**Hand-over after the visit to the rental firm**

They hire out inspection and search equipment by the day and want a folding quadcopter with a stabilised camera head: a 4K daylight camera and a 384 x 288 thermal one, looking the same way. Customers are often first-time pilots, and units come back dirty and knocked about. They would take 200 a year.

What they need:
- Folded, with pack and propellers on and the pack's leads plugged in, it drops into their case insert of 340 x 170 x 160 mm.
- Ready to fly, no more than 2.5 kg.
- 24 minutes of hover at 410 W. Their charging plan rests on that.
- It charges on their present chargers: 21.6 V nominal, seven-way balance plug at 2.5 mm pitch, XT90 main connector.
- The cameras look from 25 degrees above level to straight down and 120 degrees to each side, and keep the horizon level at 30 degrees of tilt.
- People grab it by one motor. Allow 50 N upward at any of them.
- Opened, folded and given a fresh pack by gloved hands without tools. A customer must see whether an arm is locked.
- Their bench changes a broken arm or motor within 30 minutes, without soldering.
- Work from -10 to 40 °C, in dust and drizzle.

Money: they will pay about €6,000. We need a works cost under €2,800, with all tooling written off over the first year's 200.

Our side: we assemble, solder, mill and turn in house. Within an hour's drive we have moulders, foundries, sheet-metal and laser shops, printing bureaus, laminators, spring and rubber makers, platers and board assemblers, and we buy from the usual model-aircraft and camera-module trade.

---

**What the brief asks of the structure**

I budget 2.1 kg, or 20.6 N. The hard case is 50 N up at one motor. With the motor 136 mm from its hinge, that is 6.8 N m at the pivot.

**1. Energy first, because it sets the weight**

24 minutes at 410 W takes 164 Wh. Twelve 21700 cells, six in series and two in parallel, hold 21.6 V x 9 Ah = 194 Wh, so the flight uses 84%. Six cells hold 97 Wh. Even at the lower hover power of an aircraft 414 g lighter, about 295 W, they are flat in 20 minutes. Eighteen would add 6 x 69 = 414 g and reach 2.51 kg, over the limit.

**2. Four ten-inch rotors**

The rotors stand 329 mm apart across and 296 mm fore and aft, so 254 mm discs clear each other. Twelve-inch discs, 305 mm, would overlap fore and aft.

**3. Folding into the insert**

- All arms folding aft: the rear mounts would end 242 mm behind the middle. With the nose 172 mm ahead, that makes over 410 mm, too long.
- Front arms aft and rear arms forward, at one height: the tubes collide.
- Chosen: the same fold, with the rear arms 66 mm lower. A rear shaft ends 55.3 mm above its arm's centre line and the front tube's underside is 6 mm below its own, which leaves 4.7 mm.

Each rear propeller is turned in line with its arm, 9 mm clear of the pack; across the arm, its inner blade would run 6 mm into it. The front ones lie across their arms with the blades folded back: with all four in line, the aircraft would be 360 mm long. Folded, the camera must face ahead: turned to the side, its yaw arm would reach about 3 mm into a rear propeller.

The receiver's antennas lie under the nylon nose cover, at right angles to each other; reception there has to be tested. In legs under the front arms they would stand in the picture when the camera looks level at about 95 degrees to either side. The aircraft stands on the hull's own feet and skids.

**4. Arms**

The tube is bought woven carbon, 12 mm square with a 1 mm wall. Just past the root's spigot, 50 N x 98.5 mm / 149 mm³ = 33 MPa, and the tip bends about 0.3 mm. The same tube in nylon would bend about 10 mm. It is bonded over a milled aluminium spigot, and clamped and bonded in a printed motor mount.

**5. Hinges and a lock that shows itself**

Each arm turns on a 5 mm stainless post held at both ends of a 16 mm clevis, so the 6.8 N m becomes two side loads of 425 N. Milled aluminium bases and caps take them; nylon would creep at the post seats.

A sprung pin with a 10 degree taper rises from the root into the cap and wedges the open arm against its stop. A button above it stands 3.6 mm out of the cap when the pin is home, and 1.6 mm when it isn't. It takes a 2 mm push, ending at 6.3 N. A plain cylindrical pin would need play, and the arm would rattle.

**6. Torque, axis by axis**

- **Rotor:** if all 410 W reached the shafts at 6,700 rpm, each would carry 0.15 N m. The 2814 motor gives 0.25 lasting and 0.5 peak. The current limit of 85 A, under the pack's 90 A, allows about 11,100 rpm: (11,100 / 6,700)² = 2.7 times the weight.
- **Arm fold:** moved by hand. Each rotor turns the way its arm folds, so its reaction presses the open arm against its stop. Turning the other way, the motor's 0.5 N m would put 49 N on the pin at 10.2 mm. At a friction of 0.1 the taper would push back with 49 x tan 4.3° = 3.7 N, against 4.4 N of spring. With the wear reserve used up the spring gives only 3.1 N, and friction in the pin's guide would have to hold the rest. Should it slip, the arm would fold in flight.
- **Blade fold:** free. Spinning spreads the blades and a light wave washer keeps them stowed.
- **Gimbal yaw, roll and pitch:** one direct-drive 1603 motor each, 0.006 N m lasting and 0.015 peak. I estimate a worst demand of 0.0025 N m, still to be tested.

**7. Camera head under the nose**

Yaw is on top, roll behind and pitch at the side, with all axes crossing in the head. Travel is 150 degrees each way in yaw, 40 each way in roll, and 30 up to 105 down in pitch. With roll level, the head clears the ground by 14 mm at any pitch. Four silicone dampers carry it. The leads to the head run through the hollow yaw motor, so yaw stops at a lug before they wind up.

**8. A pack changed with gloves**

Four hooks drop through keyholes in the deck, the pack slides 8 mm forward, and a latch falls in. Straps would be lost in rental. From -10 to 40 °C the nylon case and aluminium deck differ by about 0.4 mm over the 89 mm between hooks, so the front keyholes have 0.8 mm more room each way.

**9. Repair without solder**

Each motor lead ends in a 3.5 mm bullet plug, 5.2 mm across its sleeve, that passes the root's 8 mm bore. The sockets lie under the hinge caps. Bullets are not keyed, so sleeves are coloured by phase and each rotor's direction is tried before its propeller goes on.

**Making it at 200 a year**

- **Nylon powder printing (PA12):** hull, nose shell and cover, mounts and lids, pack case and lid, yoke, head back, socket rack. Ten moulds would have to be paid off by only 200 aircraft. Printing also allows curved cable ways. Machine screws go into heat-set inserts, the mount lids' screws cut their own thread, and motor screws tighten on steel sleeves.
- **Milling, aluminium 6061:** hinge blocks, roots, upper hub bars, yaw arm, head housing. Pockets get corner radii for the cutter.
- **Turning:** stainless posts, pins, buttons and collars; aluminium idle hub and pod caps.
- **Laser-cut sheet:** deck, lower hub bars, gimbal plate, face plate. All are flat.
- **Wound by a spring maker:** the lock springs.
- **Our own boards, assembled outside:** flight controller, power, gimbal. The assembler also coats them against wet, with the sockets, the boot button and the barometer masked.
- **Bought:** motors, blades, tubes, cells, cameras, speed controller, radio, receiver, satellite module, fan, dampers, bearings, connectors.

**Cables and air**

Two 12 AWG leads run from the main socket in the rear cap to the speed controller. Motor leads go through tube and root and round the outside of the hinge post, with a bow of slack for folding. A 25 mm fan draws air in under the nose and drives it over the radio and speed controller.

**Order of assembly**

1. Screw each motor to its mount; bond root, tube and mount on a jig with the leads threaded through; close the lid, and drop in the lock's spring and pin.
2. Build the camera head into its yoke. Hang the gimbal plate with the yaw motor on its dampers in the nose shell, then add the gimbal board, the yaw arm and the yoke.
3. Fit inserts, fan, rear hinge base and boards in the hull.
4. Fill the front socket rack, seat it, and screw the front base over it.
5. Fit washers and arms, plug in the motors, close the caps, then the deck.
6. Fit the nose, plug in its leads from above, and close the cover.
7. Fit the pack, try the rotors' directions, and only then fit the propellers.

For service, a front arm needs the cover, nose and front cap off. A rear arm needs the pack, deck and rear cap off.

**Check against the brief**

- Case insert: met, about 311 x 137 x 141 mm folded, with the main leads plugged in. The rear propellers' tips end 7.5 mm ahead of the nose.
- 2.5 kg: to be tested. The budget is 2.1 kg, but pieces and wire may bring it to about 2.3.
- 24 minutes at 410 W: missed at the 2.3 kg that pieces and wire may reach. The hover power, still to be tested, would rise to about 470 W, and 24 minutes would take 188 of the 194 Wh, which leaves 3% to land on. The pieces must lose 0.2 kg; where has to be worked out. Then 24 minutes take 164 of the 194 Wh. Cold and worn cells give less: how much at -10 °C has to be worked out from their maker's curves.
- Chargers: met, 21.6 V, seven-way balance plug at 2.5 mm pitch, XT90.
- Camera angles: missed in part. The travel is enough in level flight, 30 up, 105 down, 150 each side, 40 in roll. But with the aircraft pitched 30 degrees the view stops at level when the nose is down, and 15 degrees short of straight down when it is up. Looking 25 up at about 90 degrees to the side, the camera also meets a front motor, 165 mm away and 54 to 84 mm higher, with its rotor on both sides, and from there to 120 degrees the front arm crosses the picture. Will the firm let pilots turn the aircraft for that view? If not, the head or the front arms must move. Does the firm need the full range at 30 degrees of tilt? It takes 55 up, 120 down and a new yoke and nose.
- 50 N at a motor: met in the tube, at 33 MPa where woven carbon bears over 300, and in the hinge post, where bending governs: 425 N x 3.9 mm / 10.7 mm³ = 155 MPa, under the 303 steel's yield of about 240. To be tested in the bonded joint of tube and root, in the M2 screws that keep the hinge cap from sliding, in the printed mount, in the nylon keel under the rear hinge block, and at the tower, where the worst screw pulls up to 200 N on its insert in the nylon hull.
- Gloves, no tools, visible lock: no step needs a tool, but grip and sight aren't shown yet and have to be tried with gloves. The button drops only by its own weight; if dirt can hold it up over an open lock, it needs a return spring. Folding has an order that customers must be shown: camera turned to face ahead, front blades folded back and rear propellers turned in line with their arms, then the arms, either pair first.
- 30-minute repair: no solder needed; the time is to be tested.
- -10 to 40 °C, dust and drizzle: to be tested. The speed controller, radio and fan are coated and the floor drains, but the hull is vented, not sealed. Our own boards are coated too: a wet flight controller can bring the aircraft down.
- Cost: not costed, so the €2,800 is unproven; a priced parts list with labour and tooling has to settle it before release. Printing without moulds, stock motors and flat sheet parts serve it.

Trade-offs I accept: the feet are narrow, so the aircraft leans only about 4 degrees before a rear mount touches the ground. The centre of mass lies an estimated 7 mm ahead of the rotors' centre, which the flight controller trims. I don't accept that the taper lock relies partly on friction: above 4.4 N sideways at a motor, toward folding, only friction in the pin's guide keeps it shut. It needs a slimmer taper or a stronger spring, and then a sideways knock test.

The model that follows doesn't yet have four changes. The 0.2 kg to be lost and the firmer lock hold up its release; the camera's range and its upward view to the sides wait for the firm's answers.

design.py (build123d, millimetres) builds the pieces and their assembly, and ends with product, the parts list, where each made piece names the folder of its shop programs. Its other words: bodies: what moves as one, the first standing still; joins: how the copies of a body hold; joints: a tree, each at 0 in the pose drawn; stops: copies that meet at the end of a range; followers: pushed along until they touch; springs: their two ends; cables: drawn only; order: each copy with the way it comes from, and how far; show: about six seconds of the product at work; yearly: how many are made in a year; spec: the ratings, loads, sizes and flows of such a product; drives: what moves each axis; tools: tool points with their payload; balances: it walks, flies, swims or balances. Part 1 of 4:

FILE: design.py
"""Folding ten-inch camera quadcopter with a three-axis dual-lens gimbal. The nose points to -y; the aircraft's left is +x."""

import functools
import math

from build123d import *


# ---------------------------------------------------------------- airframe axes
PIVOT_X, PIVOT_Y = 45, 83
FRONT_Z, REAR_Z = 86, 20  # arm centre lines: folded, the rear rotors lie under the front arms
ARM_ANGLE, ARM_LENGTH = 28.5, 136  # from abeam; pivot to rotor axis
FOLD = 90 + ARM_ANGLE
ARMS = {"front left": (1, -1), "front right": (-1, -1), "rear left": (1, 1), "rear right": (-1, 1)}
HUB_ANGLES = {"front left": 59, "front right": 121, "rear left": 111, "rear right": 70}

# ---------------------------------------------------------------- screws
PITCH = {1.6: 0.35, 2: 0.4, 2.5: 0.45, 3: 0.5, 5: 0.8}
CLEAR = {1.6: 1.8, 2: 2.4, 2.5: 2.9, 3: 3.4}
SINK = {1.6: 3.4, 2: 4.2, 2.5: 5.2, 3: 6.2}  # counterbores
INSERT_LENGTH, INSERT_HOLE = 4, 6
TAPPING_PILOT, TAPPING_CLEAR = 1.75, 2.5
SLEEVE_D, SLEEVE_SEAT, SLEEVE_L, SLEEVE_HEAD = 5, 4.95, 4, (7, 0.5)  # M3 compression limiter: a screw tightens on it, not on the nylon
SLEEVE_KNURL = 5.4  # it is melted into its seat until its end lies flush; drawn at its body's size
PEG_D, PEG_H, PEG_PLAY, LEAD_IN = 3, 1.8, 0.2, 0.3  # pilots and lead-in chamfers

# ---------------------------------------------------------------- hinge blocks; heights from the arm's centre line
BASE_LOW, CLEVIS, CAP_TOP, CAP_CHAMFER = -12, 8, 13.5, 1
BLOCK_FRONT, BLOCK_BACK, BLOCK_WALL, BLOCK_CORNER = -96, 97.5, 2.2, 3.2
FRONT_BLOCK = [(48.7, BLOCK_FRONT, 3), (55.8, -83, 4), (54, -67, 8)]
REAR_BLOCK = [(27, 61, 2), (35, 64.5, 6), (52.5, 69.5, 5), (55.8, 83, 4), (47.9, BLOCK_BACK, 6)]
FRONT_CAP_SCREWS, REAR_CAP_SCREWS = [(30, -70.5), (13.5, -92.3)], [(31.5, 68), (19.5, 92.5)]
CAP_SEAT, CAP_TAP = 11.3, 5.6
TOWER_SCREWS, TOWER_PEG = [(20.5, -88.5), (20.5, -75.5)], (20.5, -82)
KEEL_SCREWS, KEEL_PEG, KEEL_TAP = [(21.5, 66), REAR_CAP_SCREWS[1]], (21.5, 81), 5.5
TOWER_WINDOW, WINDOW_Y, WINDOW_CHAMFER, CABLE_GATE, REAR_GATE = (29, 16), -79.3, 0.8, 20, 51  # cable ways
TONGUE_HALF, TONGUE_FORK, TONGUE_END, TONGUE_SCREW, TONGUE_SEAT = 23, 12, -107, (17.5, -100), 10  # carries the nose
RAMP_TOP_X, RAMP_BLEND = 27.5, 4
TAIL_HALF, TAIL_END, TAIL_SCREW = 23.5, 70, (20, 65.5)  # the deck's lap on the rear cap
SOCKET_BODY, SOCKET_L, SOCKET_CUP, SOCKET_POLE, MAIN_PLUG_L = (21, 10.3), 21.5, (5.4, 7.5), 5.5, 21  # XT90: 29 long with its solder cups, and its plug with the sheath
SOCKET_Z, SOCKET_PLAY, SOCKET_EAR, SOCKET_SCREW, SOCKET_FLANGE, SOCKET_TAP = 13.2, 0.2, 6.5, 14, 2, 5  # it lies in the rear cap and faces aft
POST_D, POST_PRESS, POST_PLAY, POST_HEAD, POST_TAP = 5, 0.03, 0.04, (8, 1), 7.5  # reamed seats, H7
PIVOT_SEAT, POST_HEAD_PLAY = 11.7, 0.4
FRONT_CAP_POCKET, REAR_CAP_POCKET, REAR_CAP_ROOF, LEAD_WELL = (48, 17, 3.5), (25, 72, 86), 1.5, 2  # the rear pocket: its half width and its ends
FEED_GATE, PLUG_RELIEF = 28, 3.2  # in the rear cap, for the main leads and over the motors' plugs
SHIM_D, SHIM_BORE, SHIM_T = 11, 5.2, 0.5
WAVE_GAP = 0.7  # a DIN 137 wave washer takes up the root's end float, and holds the folded arm by friction

# ---------------------------------------------------------------- arm lock: a sprung taper pin in the root rises into the cap, and the button pushes it out
LOCK_RADIUS, LOCK_ANGLE = 10.2, 101
LOCK_D, LOCK_PLAY, LOCK_TOP, LOCK_LIFT, LOCK_SHOULDER, LOCK_SPIGOT = 5, 0.04, 9.7, 2, 1, 3.3
LOCK_TAPER, LOCK_TIP_D, LOCK_LEAD = 10, 4.3, 0.2  # degrees a side
LOCK_REAM, LOCK_FLOOR, LOCK_ROOM, LOCK_DRAIN = -1.2, -5.8, 4.8, 1.5
SEAT_D, SEAT_BORE = 4.9, 4.4  # at the pin's tip, and past the taper: wider than the pin and set off from it, so that it wedges the arm against its stop
LOCK_RESERVE = 1.4  # further rise, which takes up 0.25: 0.06 for the running fits, 0.1 for the stop's milling and the rest for wear
DETENT_D, DETENT_ANGLE = 5.4, 120  # a dimple that takes the pin of the folded arm
BUTTON_D, BUTTON_HEAD, BUTTON_TOP, BUTTON_CHAMFER = 5.5, (6.4, 1.1), 17.1, 0.3
BUTTON_STEM, BUTTON_EYE, BUTTON_WELL, BUTTON_STOP, COLLAR_BORE, COLLAR_H = 2.6, 2.7, 5.8, 12.8, 2, 1
SEAT_TOP = LOCK_TOP + COLLAR_H + LOCK_RESERVE
SPRING_D, SPRING_WIRE, SPRING_COILS, SPRING_FREE = 4.4, 0.45, 6, 11.4  # 4.4 N locked, 3.1 N at the end of the reserve, 6.3 N pushed in
PRESS = 0.02

# ---------------------------------------------------------------- arm; x along it from the pivot
ROOT_HALF, ROOT_END, ROOT_LOBE = 7.7, 15.5, 3.7
ROOT_TOP, ROOT_LOW = CLEVIS - SHIM_T, WAVE_GAP + SHIM_T - CLEVIS
ROOT_TAIL, ROOT_NOTCH, ROOT_WINDOW = 5.8, 2.2, (9, 6, 8.8)  # the leads' window: its end in x, its floor in y and its height
SPIGOT, SPIGOT_L, SPIGOT_CORNER, SPIGOT_CHAMFER, ROOT_BORE = 9.8, 22, 0.6, 0.4, 8  # it enters the tube's raw bore with room for epoxy all round
MOUNT_FLUTE = (6, 0.2)  # width and depth of the hollow that holds the glue
TUBE, TUBE_WALL, TUBE_CORNER, TUBE_TO = 12, 1, 1.2, 111
MOUNT_PLAN = [(86, 7.3, 0), (89, 8, 4), (103, 8, 25), (117, 13, 3), (153, 13, 7), (159, 5, 6)]
MOUNT_TOP, MOUNT_SEAM, MOUNT_LOW, MOUNT_WALL, MOUNT_DECK = 8, -2.8, -8.3, 1.8, SLEEVE_L
MOUNT_SOCKET, CLAMP_GAP = 12.4, 0.6  # along the tube the seam stays open, so the lid presses the tube flat on the mount's roof
MOUNT_SCREWS, LID_SEAT = [(93.5, 8.6), (117.5, 9.4), (150.5, 8.4)], -5.8
MOUNT_RIB, RIB_CHAMFER = [(88, 7, 0), (91.8, 11.6, 2), (95.8, 11.6, 2), (97.8, 8, 0)], 3.5  # round the screws that clamp the tube
LEAD_D, LEAD_NOTCH, LEAD_ARCH, LEAD_PITCH = 2.3, 8, 150.5, 2.4  # 18 AWG silicone wire

# ---------------------------------------------------------------- 2814 outrunner; z from its mounting face
MOTOR_PCD, MOTOR_BASE_D, MOTOR_BASE_T, MOTOR_FOOT = 19, 29, 3.5, (31, 1.4)
BELL_D, BELL_WALL, BELL_LOW, BELL_RIM, SPOKE_TOP, PROP_SEAT = 33.4, 1.4, 4, 22.5, 28.3, 29
BELL_SEAM, SEAM_GROOVE = 21.6, 0.25  # where the spoked cap meets the steel ring
STATOR_D, STATOR_Z, STATOR_H, SLOTS, POLES, AIR_GAP, TOOTH_W = 28, 6.5, 14, 12, 14, 0.3, 2.2
BEARING_TUBE, MOTOR_BEARINGS = 13, (1.5, 17)  # 685 bearings
SHAFT_D, SHAFT_TOP, SHAFT_CENTRE, DRIVE_PEG = 5, 47.3, 1.6, 4.6
SHAFT_COLLAR = (6.8, 1)  # on the upper bearing's inner ring: the hub nut clamps the bell on it, and the bearings stay free

# ---------------------------------------------------------------- propeller; z from the seat on the motor
BLADE_PIVOT, BAR_W, BAR_BOSS, LOWER_BAR_T, UPPER_BAR_T, HUB_GAP, HUB_SPACER = 15.2, 11.5, 13, 3, 2, 5, 9
HUB_H, BAR_CHAMFER = LOWER_BAR_T + HUB_GAP + UPPER_BAR_T, 0.4
HUB_BORE, PEG_HOLE, BLADE_SCREW_HOLE, BLADE_SCREW_SINK = 5.05, 2.1, 3.2, 6.72  # ISO 10642 M3
EYE_D, EYE_T, EYE_BORE, TRAILING_EDGE = 12, HUB_GAP - 2 * SHIM_T, 5.1, 0.3
BLADE_ROWS = [  # radius, leading edge, trailing edge, pitch angle, thickness, rise: a 10 x 4.5 blade with an upturned tip
    (18, 5.2, -5.2, 0, 3.9, 0), (23, 5.4, -5.5, 7, 3.6, 0), (28, 6.6, -9.5, 22, 3, 0.3), (34, 7.5, -13, 26, 2.7, 0.6), (45, 7.9, -12.4, 22, 2.4, 0.6), (62, 8, -10.8, 17.5, 2, 0.3),
    (82, 7.7, -9, 14, 1.7, -0.2), (104, 6.8, -7, 11.5, 1.3, -0.6), (120, 5.8, -5.6, 10, 1.1, -0.9), (124, 5.4, -5.2, 9.5, 1, -0.5), (127, 4.4, -4.6, 9, 0.9, 0.9)]
AEROFOIL = [(0.03, 0.47, 0.7), (0.1, 0.78, 0.95), (0.3, 1, 1), (0.55, 0.85, 1), (0.8, 0.45, 0.95), (1, 0, 0.7)]  # share of the chord; of the thickness in the blade, and in its neck
BLADE_SWING, BLADE_STOWED = (-117.5, 126.5), 90  # to the lower bar and to the upper; a front blade folded back along its arm

# ---------------------------------------------------------------- hull and deck
HULL_HALF, HULL_LOW, HULL_CHINE, KEEL_HALF, WALL = 27, 6, 20, 24.8, 2
DECK_Z, DECK_T = 38, 2
PROW_LOW, PROW_TOP, TOWER_BACK, HULL_BACK, KEEL_END = -82, -100, -66, 60.7, 97
TOWER_TOP, CHIN_Z, KEEL_LOW = FRONT_Z + BASE_LOW, 14, HULL_LOW + WALL - SLEEVE_L
SIDE_HOLES, SIDE_HOLE_D = [(-90, 49), (-71.5, 39.5), (-68, 42.5), (-83.5, 24)], 1.8
SKID_X, SKID_W, SKID_T, SKID_SLOT, SKID_ENDS = 27.8, 4, 4.2, (14, 53), (8, 88)
DECK_SCREWS = [(23, -59), (23, -11), (23, 56.5)]
STACK, STACK_Z, FLIGHT_STACK_Y, RADIO_STACK_Y, SPACER_H = 30.5, 13, 18, -38, 8  # 30.5 mm board stacks
BOBBIN_D, BOBBIN_FOOT, BOBBIN_RUBBER, STUD_L = 6, 1, 3, 5
BOARD_T, BOARD_CORNER, STACK_HOLE, GIMBAL_BOARD_HOLE = 1.6, 3, 3.2, 2.7
UPPER_BOARD_Z = STACK_Z + BOARD_T + SPACER_H
CAPACITOR = (16, 25, 42, 18.5)  # diameter, length, y and z of its front face
# Each phase has a 3.5 mm bullet in a shrink sleeve, which passes the arm root's bore. Their sockets lie in racks, under the hinge caps
BULLET_D, PLUG_L, PLUG_PIN, MOTOR_SOCKET_L = 5.2, 8, (3.5, 7), 16
RACK_PITCH, RACK_SEAT, RACK_WALL, RACK_SLIT, RACK_PLAY = 6.4, 5.4, 1, 2.8, 0.2
FRONT_RACK_ROWS, RACK_FLANGE, RACK_SHELF = (-75.2, -80.8), (32.6, 3), 14  # y of its rows; its flange lies on shelves in the tower
REAR_RACK_X, REAR_RACK_Y, REAR_RACK_Z = 21.2, 60, 21.4  # the mouth of the middle socket
CABLE_SLOT = (17.5, 14, 31)  # in the fan's bulkhead, from this x to the wall and between these heights
FAN, FAN_T, FAN_BORE, FAN_Z = 25, 7, 23.6, 25.1  # draws air in at the prow and drives it aft, out at the rear hinges
VENT, VENT_Z, DRAIN_D, DRAIN_Y = (28, 2.8), (60.5, 65, 69.5), 1.5, (-63, -10, 57)
USB_OPENING, RADIO_USB_Y = (13.5, 7), -4  # for a USB-C plug's grip of 12.4 x 6.5

# ---------------------------------------------------------------- battery pack, 6S2P of 21700 cells
CELL_D, CELL_L, CELL_PITCH, CELLS_Y, STRIP_W, STRIP_T = 21.6, 70.2, 21.8, 11.5, 10, 0.3  # the largest sleeved cell, with 0.2 of fish paper between cells
CELL_WRAP, CELL_PLAY = 0.15, 0.4  # a side, round the block, which is bedded in silicone
PACK_CORNER, PACK_FRONT, PACK_BACK, PACK_WALL, PACK_RIM = 12, -63.5, 87.5, 1, 2
PACK_W, PACK_H = (CELL_D + (cells - 1) * CELL_PITCH + 2 * (CELL_WRAP + CELL_PLAY + PACK_WALL) for cells in (2, 3))
PLINTH, LID_T, LID_PLAY = 1, 1.5, 0.15
PACK_Z = DECK_Z + DECK_T + PLINTH + PACK_H / 2
LEAD_X, LEAD_Y, LEAD_TOP, MAIN_LEAD_D = {"plus": 10, "minus": -4}, 84, 114.5, 4  # 12 AWG silicone wire
BALANCE_Y, BALANCE_Z, BALANCE_PITCH, BALANCE_LEAD_Y = (34, 58), 116, 2.5, 81
BALANCE_GRIP, BALANCE_NOSE, GRIP_TAB, GRIP_TAPER = (19.8, 5.8), (18.2, 9, 4), (1.2, 3), (0.9, 5)
# The pack is set down on the deck and slid forward: four hooks pass under the deck, and a latch on the right drops in
HOOK_X, HOOK_Y, HOOK_STEM, HOOK_HEAD, HOOK_L, HOOK_T, HOOK_PLAY, PACK_SLIDE, RAIL_W = 13, (-45, 44), 4, 9, 7.5, 2.5, 0.2, 8, 6
HOOK_FLOAT = (0.8, 0)  # the front keyholes are longer each way, for the nylon's scatter and warmth: only the rear hooks, beside the latch, stop the pack
LATCH_X, LATCH_W, LATCH_T, LATCH_Y, LATCH_TOOTH, LATCH_BITE, LATCH_TAB = -22.5, 4.2, 2.5, (6, 38), 5, 1.5, -32

# ---------------------------------------------------------------- nose
NOSE_RINGS = {76: [(20.5, -163.5, 9), (32, -152, 10), (36, BLOCK_FRONT, 0)], 87: [(22.3, -170, 9), (36.5, -155, 10), (40.5, BLOCK_FRONT, 0)], 100: [(22.5, -172.5, 9), (37.3, -156, 10), (41.8, BLOCK_FRONT, 0)]}
NOSE_LOW, RIM_Z, NOSE_WALL = min(NOSE_RINGS), max(NOSE_RINGS), 1.6
COVER_RIM = [*NOSE_RINGS[RIM_Z][:2], (42, -93, 8), (24, -68.5, 6)]
COVER_CROWN, CROWN_Z = [(14, -163, 12), (22, -154.5, 12), (27.5, -98, 4), (19.5, -79, 4)], 109
COVER_RIDGE = [(-175, 104.6), (-135, 107), (-100, 107.6), (-80, 105.8), (-66, 101.6)]
COVER_SCREWS, COVER_SEAT = [(30, -157.5), (34, -99.5)], 101.3
GPS_Y, GPS_TOP, TAPE_T, GPS_SOCKET = -107, 104.8, 0.5, (-8.5, 4.2)  # behind the gimbal board, which floats on its dampers

# ---------------------------------------------------------------- gimbal; from the point where its axes cross
GIMBAL_Y, GIMBAL_Z = -142, 39.5
HEAD_RINGS = {-17.5: (30, 36.5, 9), 0: (35, 41, 10.5), 11.5: (32.6, 37.6, 10)}  # y: width, height, corner
HEAD_FACE, HEAD_BACK = min(HEAD_RINGS), max(HEAD_RINGS)
BACK_RING = (17, (24, 23, 8))
HEAD_ROOM, HEAD_FLOOR, BACK_SCREW, BACK_SEAT, BACK_TAP = (25.8, 34.6, 6.5), -11.5, (14.55, 8), 13, 4.1
FACE_RIM, FACE_CHAMFER, FACE_T, LENS_PLAY, LENS_LIP = 0.9, 0.4, 0.8, 0.2, 0.4
THERMAL_Z, THERMAL_D, VISIBLE_Z, VISIBLE_D = 8.3, 15, -9.7, 12.5
CAMERA_BACK, CAMERA_BOARD, CAMERA_BOARD_T, CAMERA_CHIP, BACK_WALL, BACK_SPIGOT = -1.5, 6.8, 1.2, (12, 1.4), 1.4, 1.2
CORES, CORE_CORNER, CORE_PLAY, HEAD_BAND = (16, 14), 2.5, 0.1, 17.5  # square pockets clock the two cameras
BOARD_SCREW, BOARD_TAP = (10.4, -11.5), 4.5  # hold the board with the IMU on its ledges
STOP_RADIUS, STOP_ANGLES, STOP_PIN, STOP_FLOOR, STOP_PILOT, STOP_LUG = 12.8, (-32, 107), (2, 8), 13.3, 1.2, (3, 20)  # two dowels in the head meet a lug on the yoke
GM_D, GM_BASE_D, GM_H, GM_BASE_H, GM_PCD, GM_BORE, GM_GRIP = 20.5, 19, 10, 3.5, 13, 4, 1.6  # gimbal motor
PITCH_SEAT, IDLE_SEAT, GM_SEAT_D, IDLE_SCREW, IDLE_HOLE, IDLE_WEB = 14.5, 15.4, 20.7, 4.3, 2.2, 1.5
POD_D, POD_IN, POD_OUT, POD_BORE = 23, 21.5, 28.7, 21.1
POD_CAP_T, POD_CAP_CHAMFER, POD_SPIGOT = 0.8, 0.5, 20.9
IDLE_BEARING, IDLE_BORE = (15, 21, 4), 13  # 6702
YOKE_H, YOKE_FRONT, YOKE_BACK, CHANNEL, CHANNEL_SLOT = 15, 23.5, 29.5, 3.4, 1.6
ROLL_PAD = YOKE_BACK + GM_H
YAW_ARM_W, YAW_WAIST, YAW_ARM_T, YAW_BEAM, YAW_KNEE, GROOVE_DEPTH = 15, 9, 4.5, 29, 10.5, 2.8
PILOT_H, PILOT_PLAY, PILOT_RIM, AXIS_HOLE, ROLL_LEAD = 0.6, 0.1, 1, 6, (3, 6.5)  # rims that centre the motors, and the leads' holes
YAW_LUG, YAW_HOLE = (15.5, 4, 5), 27  # ahead of the axis, diameter, length: stops the yaw arm before its cables wind up
YAW_FACE = NOSE_LOW - GIMBAL_Z
DAMPER_AT, DAMPER_NECK = (19, 12), 5
PLATE_Z, PLATE_T, PLATE_SIZE, STANDOFF_X, STANDOFF_H = NOSE_LOW + GM_H, 1.5, (48, 34, 5), 19.5, 8

# ---------------------------------------------------------------- boards: size, and where each socket stands
FLIGHT_BOARD, POWER_BOARD, GIMBAL_BOARD = (38, 44), (38, 44), (48, 40)
FLIGHT_SOCKETS = {"esc": (-5.3, -18.2), "power": (6.8, -18.2), "video": (15.2, -8.3), "gimbal": (15.2, -1.4), "receiver": (15.2, 6.9), "gps": (-15.2, 6.85)}
FLIGHT_USB, FLIGHT_LAMP, BOOT_BUTTON, BOOT_HOLE = (-15.3, -6.45), (-17.1, 0.4), (-8.6, 18.4), 3
POWER_SOCKETS = {"pack": (-6.2, 18.2), "flight": (6.8, 18.2), "video": (-7.3, -18.2), "fan": (0, -18.2), "gimbal": (7.3, -18.2)}
GIMBAL_SOCKETS = {"yaw": (-13.5, -16.6), "roll": (0, -16.6), "pitch": (13.5, -16.6), "imu": (-12.5, 16.6), "flight": (0, 16.6), "power": (12, 16.6)}
VIDEO_ANTENNA = (7, 44)
ANTENNA_D, ANTENNA_L, ANTENNA_END, ANTENNA_SEAT = 3.4, 36, (27.5, -124), 103.8  # the receiver's, under the nose cover: at right angles, as each is deaf along its own length
RECEIVER, RECEIVER_Y, RECEIVER_SOCKET = (20, 13, 3.5), -117, (7, 3.5)  # on the nose's floor, where its antennas are plugged in
COUPLER, COUPLER_Y, COUPLER_SOCKET = (6, 11, 1), -104, 3  # behind it: joins the camera's lead to the radio's
COAX_SOCKET, RADIO_SOCKETS, CAMERA_SOCKET = (1.6, 1), {"camera": (-4, -17.5), "antenna": (10, -17.5)}, (-3.5, -0.6)  # MHF4


# ================================================================ sketch helpers
UP, DOWN = (Align.CENTER, Align.CENTER, Align.MIN), (Align.CENTER, Align.CENTER, Align.MAX)


def level(z):
    return Plane.XY.offset(z)


def station(y):
    """The plane across the aircraft at y, with z up in it; its normal points to the nose."""
    return Plane.XZ.offset(-y)


def polar(radius, angle):
    return radius * math.cos(math.radians(angle)), radius * math.sin(math.radians(angle))


def sides(points):
    """Points of the left side, and their mirror images."""
    return [(s * x, y) for x, y in points for s in (1, -1)]


def square(x, y=None):
    return [(i * x, j * (y or x)) for i in (1, -1) for j in (1, -1)]


def on_circle(diameter):
    """Four holes at 45 degrees."""
    return square(diameter / 2 / math.sqrt(2))


def both(half):
    """A whole outline from its half on the +x side."""
    return [*half, *[(-c[0], *c[1:]) for c in reversed(half)]]


def both_y(half):
    return [*half, *[(c[0], -c[1], *c[2:]) for c in reversed(half)]]


def outline(corners, plane=Plane.XY):
    """A face through corners (x, y) or (x, y, radius)."""
    with BuildSketch() as sketch:
        Polygon(*[c[:2] for c in corners], align=None)
        for x, y, radius in [c for c in corners if len(c) > 2 and c[2]]:
            fillet(sketch.vertices().sort_by_distance((x, y, 0))[0], radius)
    face = sketch.sketch.face()
    return plane * (face if face.normal_at().Z > 0 else -face)


def inset(corners, by):
    """The corners of a convex anticlockwise outline, moved inward."""
    moved = []
    for a, b, c in zip([corners[-1], *corners], corners, [*corners[1:], corners[0]]):
        n, m = (Vector(p[1] - q[1], q[0] - p[0]).normalized() for p, q in ((a, b), (b, c)))
        p = Vector(*b[:2]) + (n + m) * (by / (1 + n.dot(m)))
        moved.append((p.X, p.Y, max(b[2] - by, 1) if b[2] else 0))
    return moved


def slab(width, height, radius, plane=Plane.XY):
    with BuildSketch() as sketch:
        RectangleRounded(width, height, radius)
    return plane * sketch.sketch.face()


def turned(profile):
    """The half section (radius, z) of a round piece."""
    return outline(profile, Plane.XZ)


def bore(diameter, depth):
    """A flat-bottomed hole down from each current location."""
    Cylinder(diameter / 2, depth, align=DOWN, mode=Mode.SUBTRACT)


def tapped(size, depth):
    """A blind thread, with its core hole three pitches deeper."""
    bore(size, depth)
    bore(size - PITCH[size], depth + 3 * PITCH[size])


def tunnel(points, radius, diameter):
    """A round cable way along points, with bends of the given radius."""
    with BuildPart() as way:
        with BuildLine() as path:
            FilletPolyline(*points, radius=radius)
        with BuildSketch(Plane(points[0], z_dir=Vector(points[1]) - Vector(points[0]))):
            Circle(diameter / 2)
        sweep(path=path.line)
    return way.part


# ================================================================ hull and deck
def prow(z):
    """y of the hull's slanted front wall at height z."""
    return PROW_LOW + (PROW_TOP - PROW_LOW) * (z - HULL_LOW) / (TOWER_TOP - HULL_LOW)


def hull_body(wall):
    """The hull's skin, or with a wall the room inside it."""
    over = 1 if wall else 0
    low, top, chin, back = HULL_LOW + wall, TOWER_TOP + over, CHIN_Z + 0.75 * wall, HULL_BACK + over
    deck = [(back, DECK_Z + over), (TOWER_BACK + over, DECK_Z + over), (TOWER_BACK + over, DECK_Z - over), (TOWER_BACK - wall, DECK_Z - over)] if wall else [(back, DECK_Z), (TOWER_BACK, DECK_Z)]
    with BuildPart() as body:
        extrude(outline([(prow(chin) + wall, chin), (TOWER_BACK + wall / 4, low), (back, low), *deck, (TOWER_BACK - wall, top), (prow(top) + wall, top)], Plane.YZ), amount=HULL_HALF, both=True)
        extrude(outline(both([(KEEL_HALF - wall, low), (HULL_HALF - wall, HULL_CHINE), (HULL_HALF - wall, top)]), Plane.XZ), amount=-PROW_TOP + 5, both=True, mode=Mode.INTERSECT)
    return body.part


def stack_holes(y):
    return [(i, y + j) for i, j in square(STACK / 2)]


def peg(points, z):
    """Pilots that stand on the hull at height z."""
    with Locations(*[(x, y, z) for x, y in points]):
        Cylinder(PEG_D / 2, PEG_H - LEAD_IN, align=UP)
    with Locations(*[(x, y, z + PEG_H - LEAD_IN) for x, y in points]):
        Cone(PEG_D / 2, PEG_D / 2 - LEAD_IN, LEAD_IN, align=UP)


RACK_Y, RACK_DEPTH = sum(FRONT_RACK_ROWS) / 2, FRONT_RACK_ROWS[0] - FRONT_RACK_ROWS[1] + RACK_SEAT


def socket_seat():
    """The room for a motor's socket under its mouth, and the slit for its tail; both are open toward +x."""
    with BuildPart() as seat:
        for width, depth in ((RACK_SEAT, MOTOR_SOCKET_L), (RACK_SLIT, MOTOR_SOCKET_L + RACK_WALL)):
            Cylinder(width / 2, depth, align=DOWN)
            Box(RACK_SEAT, width, depth, align=(Align.MIN, Align.CENTER, Align.MAX))
    return seat.part


def make_socket_rack():
    """Holds the front motors' sockets in the tower's mouth; the hinge base shuts its flange in."""
    with BuildPart() as rack:
        with Locations((0, RACK_Y, TOWER_TOP)):
            Box(3 * RACK_PITCH + RACK_SEAT + 2 * RACK_WALL, RACK_DEPTH, MOTOR_SOCKET_L + RACK_WALL, align=DOWN)
            Box(RACK_FLANGE[0], RACK_DEPTH, RACK_FLANGE[1], align=DOWN)
        for arm in FRONT_ARMS:
            add([seat * socket_seat() for seat in plug_places(arm)], mode=Mode.SUBTRACT)
    return rack.part


def make_hull():
    floor, ledge = HULL_LOW + WALL, 7
    cap_d, cap_length, cap_y, cap_z = CAPACITOR
    (slot, low, high), bulkhead = CABLE_SLOT, TOWER_BACK - WALL
    with BuildPart() as fittings:
        # the fan's bulkhead, with a way for cables and their plugs on each side, and the fan's guides
        with BuildSketch(station(TOWER_BACK)):
            with Locations((0, floor - 1)):
                Rectangle(2 * HULL_HALF, DECK_Z - floor + 1, align=(Align.CENTER, Align.MIN))
            with Locations((0, FAN_Z)):
                Circle(FAN_BORE / 2, mode=Mode.SUBTRACT)
            for s in (1, -1):
                add(outline([(s * x, z) for x, z in ((slot, low), (HULL_HALF, low), (HULL_HALF, high), (19, high), (19, 35.5), (14.5, 35.5), (14.5, 28), (slot, 28))]), mode=Mode.SUBTRACT)
        extrude(amount=WALL)
        with Locations((0, bulkhead - FAN_T / 2, floor)):
            Box(FAN + 3.4, FAN_T, FAN_Z - floor, align=UP)
        with Locations((0, bulkhead - FAN_T / 2, FAN_Z)):
            Box(FAN + 0.4, FAN_T, FAN, mode=Mode.SUBTRACT)
        # racks for the rear motors' sockets, shelves for the front rack, and the ledges that carry the front hinge block
        face, length = REAR_RACK_X - BULLET_D / 2, MOTOR_SOCKET_L + RACK_WALL
        with Locations(*[(x, REAR_RACK_Y - length / 2, floor - 1) for x in ((face + HULL_HALF) / 2, -(face + HULL_HALF) / 2)]):
            Box(HULL_HALF - face, length, REAR_RACK_Z + RACK_PITCH + RACK_SEAT / 2 + RACK_WALL - floor + 1, align=UP)
        for arm in REAR_ARMS:
            add([seat * socket_seat() for seat in plug_places(arm)], mode=Mode.SUBTRACT)
        (width, thick), front = RACK_FLANGE, RACK_Y - RACK_DEPTH / 2 - WALL
        with Locations(*[(x, (front + bulkhead + 1) / 2, TOWER_TOP) for x in (RACK_SHELF + 2, -RACK_SHELF - 2)]):
            Box(4, bulkhead + 1 - front, 2 * thick, align=DOWN)
        for s in (1, -1):
            extrude(outline([(s * 16.5, TOWER_TOP), (s * 16.5, TOWER_TOP - ledge), (s * (HULL_HALF - 1), TOWER_TOP - 2 * ledge), (s * (HULL_HALF - 1), TOWER_TOP)], station(TOWER_BACK - 1)), amount=TOWER_BACK - PROW_TOP)
        with Locations((0, RACK_Y, TOWER_TOP)):
            Box(width + 2 * RACK_PLAY, RACK_DEPTH + 2 * RACK_PLAY, thick, align=DOWN, mode=Mode.SUBTRACT)
        add(hull_body(0), mode=Mode.INTERSECT)
    with BuildPart() as hull:
        add(hull_body(0))
        for s in (1, -1):
            loft([slab(11, 13, 0.8, level(CHIN_Z - 1) * Pos(s * 19.5, -73.8)), slab(3, 7.5, 0.8, level(0) * Pos(s * 25.8, -73.2))])  # front foot
        add(hull_body(WALL), mode=Mode.SUBTRACT)
        add(fittings.part)
        # keel plate under the rear hinge block
        extrude(outline(both([(KEEL_HALF, SKID_SLOT[1] + 1, 0), (SKID_X + SKID_W / 2, HULL_BACK + 2, 0), (SKID_X + SKID_W / 2, KEEL_END, 4)]), level(KEEL_LOW)), amount=floor - KEEL_LOW)
        for s in (1, -1):
            # rear skid
            side = Plane.YZ.offset(s * SKID_X)
            extrude(outline([(SKID_ENDS[0], 0, 3), (SKID_ENDS[1], 0, 3), (SKID_ENDS[1], floor - 0.2), (SKID_SLOT[1], floor - 0.2), (SKID_SLOT[1], SKID_T, 1.5),
                             (SKID_SLOT[0], SKID_T, 1.5), (SKID_SLOT[0], floor - 0.2), (SKID_ENDS[0], floor - 0.2)], side), amount=SKID_W / 2, both=True)
            for y0, y1 in ((SKID_ENDS[0], SKID_SLOT[0]), (SKID_SLOT[1], HULL_BACK)):
                extrude(outline([(s * (KEEL_HALF - 2), HULL_LOW + 0.5), (s * (SKID_X - 1), 2), (s * (SKID_X + SKID_W / 2), floor - 0.2), (s * (KEEL_HALF + 0.3), floor + 5)], station(y1)), amount=y1 - y0)
        with Locations(*[(x, y, DECK_Z) for x, y in sides(DECK_SCREWS)]):
            Box(7, 7.5, 7.3, align=DOWN)
            bore(3.5, INSERT_HOLE)
        with Locations(*[(x, y, TOWER_TOP) for x, y in sides(TOWER_SCREWS)]):
            bore(4, INSERT_HOLE)
        with Locations(*[(x, y, STACK_Z) for y0 in (FLIGHT_STACK_Y, RADIO_STACK_Y) for x, y in stack_holes(y0)]):
            Cylinder(4, STACK_Z - floor + 0.5, align=DOWN)
            bore(4, INSERT_HOLE - 0.3)
        peg(sides([TOWER_PEG]), TOWER_TOP)
        peg(sides([KEEL_PEG]), floor)
        # saddle for the capacitor
        with Locations((0, cap_y + 10, floor - 0.5)):
            Box(11, 10, 6, align=UP)
        with Locations(station(cap_y) * Pos(0, cap_z)):
            bore(cap_d + 0.1, cap_length)
        # the air's inlets high in the prow, under the nose, and drains clear of the boards
        with BuildSketch(station(PROW_TOP)):
            with Locations(*[(0, z) for z in VENT_Z]):
                SlotOverall(*VENT)
        extrude(amount=-8, mode=Mode.SUBTRACT)
        with Locations(*[(x, y, floor) for x, y in sides([(STACK / 2, y) for y in DRAIN_Y])]):
            bore(DRAIN_D, floor - KEEL_LOW)
        # service ports on the right: the flight controller's USB socket with its lamp, and the radio's
        (width, height), lamp = USB_OPENING, FLIGHT_LAMP[1] + 1 - FLIGHT_USB[1] - USB_OPENING[0] / 2
        for y, z, more in ((FLIGHT_STACK_Y + FLIGHT_USB[1], UPPER_BOARD_Z + 2 * BOARD_T, lamp), (RADIO_STACK_Y + RADIO_USB_Y, STACK_Z - BOARD_T + 0.2, 0)):
            extrude(slab(width + more, height, 1.5, Plane.YZ.offset(-HULL_HALF) * Pos(y + more / 2, z)), amount=5, mode=Mode.SUBTRACT)
        with Locations(*[(x, y, floor) for x, y in sides(KEEL_SCREWS)]):
            bore(SLEEVE_SEAT, SLEEVE_L)
        with Locations(*[Plane.YZ.offset(s * HULL_HALF) * Pos(y, z) for y, z in SIDE_HOLES for s in (1, -1)]):
            Cylinder(SIDE_HOLE_D / 2, 2 * WALL + 0.2, mode=Mode.SUBTRACT)
    return hull.part


def deck_screws():
    return sides([*DECK_SCREWS, TAIL_SCREW])


def hooks():
    return sides([(HOOK_X, y) for y in HOOK_Y])


def keyhole(longer):
    neck, mouth, half = HOOK_STEM / 2 + HOOK_PLAY, HOOK_HEAD / 2 + 2 * HOOK_PLAY, HOOK_L / 2 + HOOK_PLAY + longer
    return outline(both([(neck, -HOOK_L / 2 - longer, 0.3), (neck, PACK_SLIDE - half, 0.6), (mouth, PACK_SLIDE - half, 0.5), (mouth, PACK_SLIDE + half, 0.5)]))


def make_deck():
    keyholes = [keyhole(longer) for longer in HOOK_FLOAT]
    with BuildPart() as deck:
        with BuildSketch():
            add(outline(both([(HULL_HALF, TOWER_BACK + 0.3, 1.5), (HULL_HALF, HULL_BACK, 1), (TAIL_HALF, HULL_BACK, 2), (TAIL_HALF, TAIL_END, 3.5)])))
            # keyholes for the pack's hooks, the latch's slot, and a hole over the boot button
            for y, hole in zip(HOOK_Y, keyholes):
                with Locations(*sides([(HOOK_X, y)])):
                    add(hole, mode=Mode.SUBTRACT)
            with Locations((LATCH_X, LATCH_Y[1] - LATCH_TOOTH / 2)):
                RectangleRounded(LATCH_W + 4 * HOOK_PLAY, LATCH_TOOTH + 4 * HOOK_PLAY, 0.3, mode=Mode.SUBTRACT)
            with Locations((BOOT_BUTTON[0], FLIGHT_STACK_Y + BOOT_BUTTON[1])):
                Circle(BOOT_HOLE / 2, mode=Mode.SUBTRACT)
        extrude(amount=DECK_T)
        with Locations(*deck_screws()):
            Hole(CLEAR[2.5] / 2)
    return deck.part


# ================================================================ hinge blocks: x and y as on the aircraft, z from the arms' centre line
def hinge_point(end, along, across):
    """A point by the left hinge at the front (-1) or rear (1): along the open arm, and across it toward the side that it folds to."""
    c, s = polar(1, ARM_ANGLE)
    return PIVOT_X + along * c + across * s, end * (PIVOT_Y + along * s - across * c)


LOCK_AT = polar(LOCK_RADIUS, LOCK_ANGLE)
SEAT_AT = polar(LOCK_RADIUS, LOCK_ANGLE - math.degrees((SEAT_D - LOCK_TIP_D) / 2 / LOCK_RADIUS))
SEAT_MOUTH = SEAT_D + 2 * (LOCK_TOP - CLEVIS) * math.tan(math.radians(LOCK_TAPER))
SEAT_DEPTH = (SEAT_MOUTH - SEAT_BORE) / 2 / math.tan(math.radians(LOCK_TAPER))
DETENT_SLOPE = math.tan(math.radians(90 - DETENT_ANGLE / 2))


def pivots(end):
    return sides([hinge_point(end, 0, 0)])


def seats(end):
    return sides([hinge_point(end, *SEAT_AT)])


def detents(end):
    return sides([hinge_point(end, *polar(LOCK_RADIUS, LOCK_ANGLE + FOLD))])


def hinge_room(end):
    """The left half of the room between floor and cap, from the stop for the open arm round to the stop for the folded one."""
    folded = PIVOT_X - ROOT_HALF
    return [hinge_point(end, 4.5, -ROOT_HALF), hinge_point(end, 25, -ROOT_HALF), (70, end * 55), (folded, end * 55), (folded, end * 70.7), (33.5, end * 73.5)]


def hinge_floor_holes(end):
    with Locations(*[(x, y, -CLEVIS) for x, y in pivots(end)]):
        bore(POST_D, -CLEVIS - BASE_LOW)
    with Locations(*[Location((x, y, BASE_LOW), (180, 0, 0)) for x, y in pivots(end)]):
        bore(POST_HEAD[0] + POST_HEAD_PLAY, POST_HEAD[1])


def make_front_base():
    inner, r, boss = BLOCK_FRONT + BLOCK_WALL, BLOCK_CORNER, FRONT_CAP_SCREWS[1][1] + 3.3
    with BuildPart() as base:
        extrude(outline(both(FRONT_BLOCK), level(BASE_LOW)), amount=CLEVIS - BASE_LOW)
        # the room for roots and wires
        room = [(CABLE_GATE / 2, -100), (CABLE_GATE / 2, boss, 1.5), (17, boss, 1.5), (17, inner, r), (43.5, inner, r), *hinge_room(-1), (26.5, -73.5, 0.9), (26.5, -69.3, r)]
        extrude(outline(both(room), level(-CLEVIS)), amount=2 * CLEVIS, mode=Mode.SUBTRACT)
        extrude(slab(*TOWER_WINDOW, r, level(BASE_LOW) * Pos(0, WINDOW_Y)), amount=CLEVIS, mode=Mode.SUBTRACT)
        chamfer(base.faces().filter_by(Plane.XY).group_by(Axis.Z)[1][0].inner_wires()[0].edges(), WINDOW_CHAMFER)
        hinge_floor_holes(-1)
        with Locations(*[(x, y, -CLEVIS) for x, y in sides(TOWER_SCREWS)]):
            bore(CLEAR[3], -CLEVIS - BASE_LOW)
        with Locations(*[(x, y, -CLEVIS) for x, y in sides([TOWER_PEG])]):
            bore(PEG_D + PEG_PLAY, -CLEVIS - BASE_LOW)
        with Locations(*[(x, y, CLEVIS) for x, y in sides(FRONT_CAP_SCREWS)]):
            tapped(2, CAP_TAP)
    return base.part


def make_rear_base():
    inner, r = -BLOCK_FRONT - BLOCK_WALL + 1, BLOCK_CORNER
    with BuildPart() as base:
        extrude(outline(both(REAR_BLOCK), level(BASE_LOW)), amount=CLEVIS - BASE_LOW)
        # the room for roots and wires
        room = [(16.5, inner, r), (16.5, 89.3, 1.5), (22.7, 89.3, 1.5), (22.7, inner, r), (42.5, inner, r), *hinge_room(1), (REAR_GATE / 2, 71, 3), (REAR_GATE / 2, 55)]
        extrude(outline(both(room), level(-CLEVIS)), amount=2 * CLEVIS, mode=Mode.SUBTRACT)
        extrude(outline(both([(14, 55), (14, 73, r), (28, 77, r), (28, 86, r)]), level(-CLEVIS)), amount=-LEAD_WELL, mode=Mode.SUBTRACT)
        hinge_floor_holes(1)
        with Locations(*[(x, y, -CLEVIS) for x, y in sides([KEEL_PEG])]):
            bore(PEG_D + PEG_PLAY, -CLEVIS - BASE_LOW)
        with Locations(*[(x, y, CLEVIS) for x, y in sides(REAR_CAP_SCREWS)]):
            tapped(2, CAP_TAP)
        with Locations(*[Location((x, y, BASE_LOW), (180, 0, 0)) for x, y in sides(KEEL_SCREWS)]):
            tapped(3, KEEL_TAP)
    return base.part


def cap_holes(end, screws, top):
    with Locations(*[(x, y, top) for x, y in pivots(end)]):
        bore(POST_D, top - CLEVIS)
        bore(SINK[3], top - PIVOT_SEAT)
    with Locations(*[(x, y, top) for x, y in sides(screws)]):
        bore(CLEAR[2], top - CLEVIS)
        bore(SINK[2], top - CAP_SEAT)
    # the button's well and eye; from below, the pin's taper seat, its dimple and the post's lead-in
    with Locations(*[(x, y, top) for x, y in seats(end)]):
        bore(BUTTON_EYE, top - CLEVIS)
        bore(BUTTON_WELL, top - BUTTON_STOP)
    with Locations(*[(x, y, CLEVIS) for x, y in seats(end)]):
        Cylinder(SEAT_BORE / 2, SEAT_TOP - CLEVIS, align=UP, mode=Mode.SUBTRACT)
        Cone(SEAT_MOUTH / 2, SEAT_BORE / 2, SEAT_DEPTH, align=UP, mode=Mode.SUBTRACT)
    with Locations(*[(x, y, CLEVIS) for x, y in detents(end)]):
        Cone(DETENT_D / 2, 0, DETENT_SLOPE * DETENT_D / 2, align=UP, mode=Mode.SUBTRACT)
    with Locations(*[(x, y, CLEVIS) for x, y in pivots(end)]):
        Cone(POST_D / 2 + LEAD_IN, POST_D / 2, LEAD_IN, align=UP, mode=Mode.SUBTRACT)


FRONT_CAP = both([(TONGUE_FORK, BLOCK_FRONT, BLOCK_CORNER), (TONGUE_FORK, TONGUE_END, 4), (TONGUE_HALF, TONGUE_END, 4), (TONGUE_HALF, BLOCK_FRONT, BLOCK_CORNER), *FRONT_BLOCK])


def make_front_cap():
    with BuildPart() as cap:
        extrude(outline(FRONT_CAP, level(CLEVIS)), amount=CAP_TOP - CLEVIS)
        chamfer(cap.faces().sort_by(Axis.Z)[-1].edges(), CAP_CHAMFER)
        extrude(slab(*FRONT_CAP_POCKET[:2], BLOCK_CORNER, level(CLEVIS) * Pos(0, WINDOW_Y)), amount=FRONT_CAP_POCKET[2], mode=Mode.SUBTRACT)  # lightening
        cap_holes(-1, FRONT_CAP_SCREWS, CAP_TOP)
        with Locations(*[(x, y, CAP_TOP) for x, y in sides([TONGUE_SCREW])]):
            bore(CLEAR[2.5], CAP_TOP - CLEVIS)
            bore(SINK[2.5], CAP_TOP - TONGUE_SEAT)
    return cap.part


REAR_CAP_TOP = DECK_Z + DECK_T - REAR_Z
RAMP_FOOT_X = RAMP_TOP_X + REAR_CAP_TOP - CAP_TOP
CHAMFER_END_X, CHAMFER_OFFSET = RAMP_FOOT_X + RAMP_BLEND, 0.5


def make_rear_cap():
    top, reach = REAR_CAP_TOP, 60
    with BuildPart() as cheeks:
        extrude(outline(both(REAR_BLOCK), level(CLEVIS)), amount=CAP_TOP - CLEVIS)
        chamfer(cheeks.faces().sort_by(Axis.Z)[-1].edges(), CAP_CHAMFER)
    with BuildPart() as cap:
        extrude(outline(both(REAR_BLOCK), level(CLEVIS)), amount=top - CLEVIS)
        extrude(outline(both([(CHAMFER_END_X, CLEVIS), (CHAMFER_END_X, CAP_TOP), (RAMP_FOOT_X, CAP_TOP, RAMP_BLEND), (RAMP_TOP_X, top)]), station(PIVOT_Y)), amount=reach, both=True, mode=Mode.INTERSECT)
        add(cheeks.part)
        # the chamfer runs out in the cutter's cone
        (x0, y0, _), (x1, y1, _) = REAR_BLOCK[1:3]
        ends = [y0 + ((CHAMFER_END_X - x0) * (y1 - y0) - CHAMFER_OFFSET * math.hypot(x1 - x0, y1 - y0)) / (x1 - x0), BLOCK_BACK + CHAMFER_OFFSET]
        with Locations(*[(x, y, CAP_TOP - CAP_CHAMFER - CHAMFER_OFFSET) for x, y in sides([(CHAMFER_END_X, y) for y in ends])]):
            Cone(0, 2, 2, align=UP, mode=Mode.SUBTRACT)
        # rebate for the deck; from below, the room for the main socket and its leads, and a relief over the motors' plugs
        extrude(outline(both([(TAIL_HALF + 2.2, 55), (TAIL_HALF + 2.2, TAIL_END + 0.3, BLOCK_CORNER)]), level(top)), amount=-DECK_T, mode=Mode.SUBTRACT)
        (half, front, back), notch = REAR_CAP_POCKET, SOCKET_BODY[0] / 2 + SOCKET_PLAY
        room = [(FEED_GATE / 2, 55), (FEED_GATE / 2, front, 1), (half, front, BLOCK_CORNER), (half, back, BLOCK_CORNER), (notch, back, 1), (notch, BLOCK_BACK + 1)]
        extrude(outline(both(room), level(CLEVIS)), amount=top - CLEVIS - REAR_CAP_ROOF, mode=Mode.SUBTRACT)
        extrude(outline(both([(half, 55), (half, (front + back) / 2)]), level(CLEVIS)), amount=PLUG_RELIEF, mode=Mode.SUBTRACT)
        cap_holes(1, REAR_CAP_SCREWS, top)
        with Locations(*[(x, y, top) for x, y in sides([TAIL_SCREW])]):
            bore(2.5, top - CLEVIS)
        with Locations(*[Plane((x, BLOCK_BACK, SOCKET_Z), z_dir=(0, 1, 0)) for x in (SOCKET_SCREW, -SOCKET_SCREW)]):
            tapped(2.5, SOCKET_TAP)
    return cap.part

def make_pivot_post():
    r, run, top = (POST_D + POST_PRESS) / 2, (POST_D - POST_PLAY) / 2, PIVOT_SEAT
    head, under = POST_HEAD[0] / 2, BASE_LOW + POST_HEAD[1]
    with BuildPart() as post:
        revolve(turned([(0, BASE_LOW), (head, BASE_LOW), (head, under), (r, under), (r, -CLEVIS - 0.4), (run, -CLEVIS - 0.1), (run, top - 0.3), (run - 0.3, top), (0, top)]))
        with Locations((0, 0, top)):
            tapped(3, POST_TAP)
    return post.part


def make_lock_button():
    body, (head, height), stem, spigot = BUTTON_D / 2, BUTTON_HEAD, BUTTON_STEM / 2, (COLLAR_BORE + PRESS) / 2
    low, shoulder = BUTTON_STOP + LOCK_LIFT, LOCK_TOP + COLLAR_H
    with BuildPart() as button:  # it stands up only when the pin is home
        revolve(turned([(0, LOCK_TOP), (spigot - 0.15, LOCK_TOP), (spigot, LOCK_TOP + 0.15), (spigot, shoulder), (stem, shoulder), (stem, low), (body - LOCK_LEAD, low), (body, low + LOCK_LEAD), (body, BUTTON_TOP - height),
                        (head / 2, BUTTON_TOP - height), (head / 2, BUTTON_TOP - BUTTON_CHAMFER), (head / 2 - BUTTON_CHAMFER, BUTTON_TOP), (0, BUTTON_TOP)]))
    return button.part


def make_lock_collar():
    r, top = (SEAT_BORE - 0.1) / 2, LOCK_TOP + COLLAR_H
    with BuildPart() as collar:  # keeps the button in the cap
        revolve(turned([(COLLAR_BORE / 2, LOCK_TOP), (r - LOCK_LEAD, LOCK_TOP), (r, LOCK_TOP + LOCK_LEAD), (r, top), (COLLAR_BORE / 2, top)]))
    return collar.part


def make_lock_pin():
    r, tip, spigot, slope = (LOCK_D - LOCK_PLAY) / 2, LOCK_TIP_D / 2, LOCK_SPIGOT / 2, math.tan(math.radians(LOCK_TAPER))
    foot = LOCK_FLOOR + LOCK_LIFT
    with BuildPart() as pin:
        revolve(turned([(0, foot), (spigot - LEAD_IN, foot), (spigot, foot + LEAD_IN), (spigot, LOCK_SHOULDER), (r - 0.1, LOCK_SHOULDER), (r, LOCK_SHOULDER + 0.1), (r, LOCK_TOP - (r - tip) / slope),
                        (tip + LOCK_LEAD * slope, LOCK_TOP - LOCK_LEAD), (tip - LOCK_LEAD, LOCK_TOP), (0, LOCK_TOP)]))
    return pin.part


def make_lock_spring():
    with BuildPart() as spring:
        Cylinder(SPRING_D / 2, LOCK_SHOULDER - LOCK_FLOOR, align=UP)
        Hole(SPRING_D / 2 - SPRING_WIRE)
    return spring.part


# ================================================================ arm
def root_window():
    end, floor, height = ROOT_WINDOW
    return slab(end + ROOT_END, height, BLOCK_CORNER, station(floor) * Pos((end - ROOT_END) / 2, 0))


def spigot_section():
    return slab(SPIGOT, SPIGOT, SPIGOT_CORNER, Plane.YZ.offset(ROOT_END))


def make_arm_root():
    """For the arms that fold anticlockwise. Between its cheeks the leads can touch only the round post and the round lobe."""
    x, y = LOCK_AT
    flank = polar(ROOT_LOBE, 62)
    with BuildPart() as root:
        with BuildSketch(level(ROOT_LOW)):
            Circle(ROOT_TAIL)
            with Locations(LOCK_AT):
                Circle(ROOT_LOBE)
            Polygon((0, 0), polar(ROOT_TAIL, 245), (2, -ROOT_HALF), (ROOT_END, -ROOT_HALF), (ROOT_END, ROOT_HALF), (9, ROOT_HALF), (x + flank[0], y + flank[1]), LOCK_AT, align=None)
            # the waist between tail and lobe
            a, b = ROOT_TAIL + ROOT_NOTCH, ROOT_LOBE + ROOT_NOTCH
            notch = polar(a, LOCK_ANGLE + math.degrees(math.acos((a * a + LOCK_RADIUS ** 2 - b * b) / (2 * a * LOCK_RADIUS))))
            Polygon((0, 0), LOCK_AT, notch, align=None)
            with Locations(notch):
                Circle(ROOT_NOTCH, mode=Mode.SUBTRACT)
        extrude(amount=ROOT_TOP - ROOT_LOW)
        # spigot, cable way and the lock's bore
        extrude(spigot_section(), amount=SPIGOT_L)
        chamfer(root.faces().sort_by(Axis.X)[-1].edges(), SPIGOT_CHAMFER)
        extrude(root_window(), amount=2 * ROOT_HALF, mode=Mode.SUBTRACT)
        with Locations(Plane.YZ.offset(ROOT_END + SPIGOT_L)):
            bore(ROOT_BORE, ROOT_END + SPIGOT_L - POST_D)
            Cone(ROOT_BORE / 2, ROOT_BORE / 2 + LEAD_IN, LEAD_IN, align=DOWN, mode=Mode.SUBTRACT)
        with Locations((0, 0, ROOT_TOP)):
            bore(POST_D, ROOT_TOP - ROOT_LOW)
        with Locations((x, y, ROOT_TOP)):
            bore(LOCK_D, ROOT_TOP - LOCK_REAM)
            bore(LOCK_ROOM, ROOT_TOP - LOCK_FLOOR)
            bore(LOCK_DRAIN, ROOT_TOP - ROOT_LOW)
        with Locations((0, 0, ROOT_LOW)):
            Cone(POST_D / 2 + LEAD_IN, POST_D / 2, LEAD_IN, align=UP, mode=Mode.SUBTRACT)
    return root.part


def make_mirrored_root():
    with BuildPart() as root:
        add(mirror(make_arm_root(), Plane.XZ, mode=Mode.PRIVATE))
    return root.part


def make_arm_tube():
    with BuildPart() as tube:
        with BuildSketch(Plane.YZ.offset(ROOT_END)):
            RectangleRounded(TUBE, TUBE, TUBE_CORNER)
            RectangleRounded(TUBE - 2 * TUBE_WALL, TUBE - 2 * TUBE_WALL, TUBE_CORNER - TUBE_WALL, mode=Mode.SUBTRACT)
        extrude(amount=TUBE_TO - ROOT_END)
    return tube.part


def mount_screws():
    return [(x, s * y) for x, y in MOUNT_SCREWS for s in (1, -1)]


@functools.cache
def mount_body():
    """Mount and lid as one: the skin, less the seat of the tube and the room for the leads."""
    start, end = MOUNT_PLAN[0][0], MOUNT_PLAN[-1][0]
    half = MOUNT_PLAN[3][1] - MOUNT_WALL
    with BuildPart() as ribs:
        extrude(outline(both_y(MOUNT_RIB), level(MOUNT_LOW)), amount=MOUNT_TOP - MOUNT_LOW)
        inner, outer = MOUNT_PLAN[1][1], MOUNT_RIB[1][1]
        extrude(outline(both([(outer, MOUNT_LOW), (outer, MOUNT_TOP - RIB_CHAMFER), (inner, MOUNT_TOP)]), Plane.YZ.offset(start)), amount=TUBE_TO - start, mode=Mode.INTERSECT)
    with BuildPart() as body:
        extrude(outline(both_y(MOUNT_PLAN), level(MOUNT_LOW)), amount=MOUNT_TOP - MOUNT_LOW)
        add(ribs.part)
        extrude(outline([(start, MOUNT_LOW), (end, MOUNT_LOW), (end, 3), (end - 8, MOUNT_TOP, 6), (start + 3, MOUNT_TOP), (start, MOUNT_TOP - 1)], Plane.XZ), amount=15, both=True, mode=Mode.INTERSECT)
        # roof and floor bear on the tube, parallel to the motor's seat; the glue lies at its sides and in the roof's flute
        with BuildSketch(Plane.YZ.offset(start)):
            RectangleRounded(MOUNT_SOCKET, TUBE, TUBE_CORNER / 2)
            with Locations((0, TUBE / 2)):
                Rectangle(MOUNT_FLUTE[0], 2 * MOUNT_FLUTE[1])
        extrude(amount=TUBE_TO - start, mode=Mode.SUBTRACT)
        # the room under the motor
        room = [(TUBE_TO - 1, 4.5), (121, 4.5, 1), (121, half, 1), (147, half, 1), (147, LEAD_NOTCH / 2, 1), (end - MOUNT_WALL, LEAD_NOTCH / 2)]
        extrude(outline(both_y(room), level(MOUNT_LOW + 1.5)), amount=MOUNT_TOP - MOUNT_DECK - MOUNT_LOW - 1.5, mode=Mode.SUBTRACT)
        with Locations((LEAD_ARCH + 10, 0, MOUNT_SEAM)):
            Box(20, LEAD_NOTCH, 15, align=UP, mode=Mode.SUBTRACT)
    return body.part


def make_motor_mount():
    with BuildPart() as mount:
        add(mount_body())
        split(bisect_by=level(MOUNT_SEAM), keep=Keep.TOP)
        with Locations(*[Location((x, y, MOUNT_SEAM), (180, 0, 0)) for x, y in mount_screws()]):
            bore(TAPPING_PILOT, 7.4)
        with Locations((ARM_LENGTH, 0, MOUNT_TOP)):
            bore(9, MOUNT_DECK)
            with Locations(*on_circle(MOTOR_PCD)):
                bore(SLEEVE_SEAT, MOUNT_DECK)
    return mount.part


def make_mount_lid():
    with BuildPart() as lid:
        add(mount_body())
        split(bisect_by=level(MOUNT_SEAM), keep=Keep.BOTTOM)
        with Locations((TUBE_TO, 0, MOUNT_SEAM)):
            Box(TUBE_TO, 3 * TUBE, CLAMP_GAP, align=(Align.MAX, Align.CENTER, Align.MAX), mode=Mode.SUBTRACT)
        with Locations(*[(x, y, MOUNT_SEAM) for x, y in mount_screws()]):
            bore(TAPPING_CLEAR, MOUNT_SEAM - MOUNT_LOW)
        with Locations(*[(x, y, LID_SEAT) for x, y in mount_screws()]):
            bore(4.4, LID_SEAT - MOUNT_LOW)
    return lid.part


# ================================================================ motor, a bought unit
def motor_hole_threads():
    return [{"male": False, "d": 3, "pitch": PITCH[3], "from": [x, y, 0], "to": [x, y, MOTOR_BASE_T]} for x, y in on_circle(MOTOR_PCD)]


def make_motor_base():
    (low, high), (foot, height), r = MOTOR_BEARINGS, MOTOR_FOOT, MOTOR_BASE_D / 2
    with BuildPart() as base:
        revolve(turned([(5.5, 0), (foot / 2, 0), (foot / 2, height, 0.5), (r, height), (r, MOTOR_BASE_T), (BEARING_TUBE / 2, MOTOR_BASE_T), (BEARING_TUBE / 2, high + 5),
                        (5.5, high + 5), (5.5, high), (4.8, high), (4.8, low + 5), (5.5, low + 5)]))
        with Locations(*on_circle(MOTOR_PCD)):
            Hole(1.5)
        with Locations((MOTOR_BASE_D / 2, 0, 0.8)):
            Box(7, LEAD_NOTCH, MOTOR_BASE_T, align=UP, mode=Mode.SUBTRACT)
    return base.part


def make_motor_stator():
    r = STATOR_D / 2
    with BuildPart() as core:
        with BuildSketch(level(STATOR_Z)):
            Circle(r)
            Circle(r - 0.9, mode=Mode.SUBTRACT)
            with PolarLocations(r, SLOTS, 180 / SLOTS):
                Rectangle(3, 1.6, mode=Mode.SUBTRACT)
            with PolarLocations(r / 2 + 3, SLOTS):
                Rectangle(r - 7, TOOTH_W)
            Circle(BEARING_TUBE / 2 + 1.3)
            Circle(BEARING_TUBE / 2, mode=Mode.SUBTRACT)
        extrude(amount=STATOR_H)
    return core.part


def make_motor_winding():
    turn, inner, outer = 2.1, 8.1, 12.6
    with BuildPart() as coil:
        loft([slab(w, STATOR_H + 2 * turn, w / 2 - 0.3, Plane.YZ.offset(x) * Pos(0, STATOR_Z + STATOR_H / 2)) for x, w in ((inner, 4), (outer, 6.2))])
        with Locations((0, 0, STATOR_Z)):
            Box(STATOR_D, TOOTH_W, STATOR_H, align=UP, mode=Mode.SUBTRACT)
    with BuildPart() as winding:
        with PolarLocations(0, SLOTS):
            add(coil.part)
        revolve(turned([(inner - 0.8, STATOR_Z - 1.5), (inner + 0.8, STATOR_Z - 1.5), (inner + 0.8, STATOR_Z - 0.5), (inner - 0.8, STATOR_Z - 0.5)]))
    return winding.part
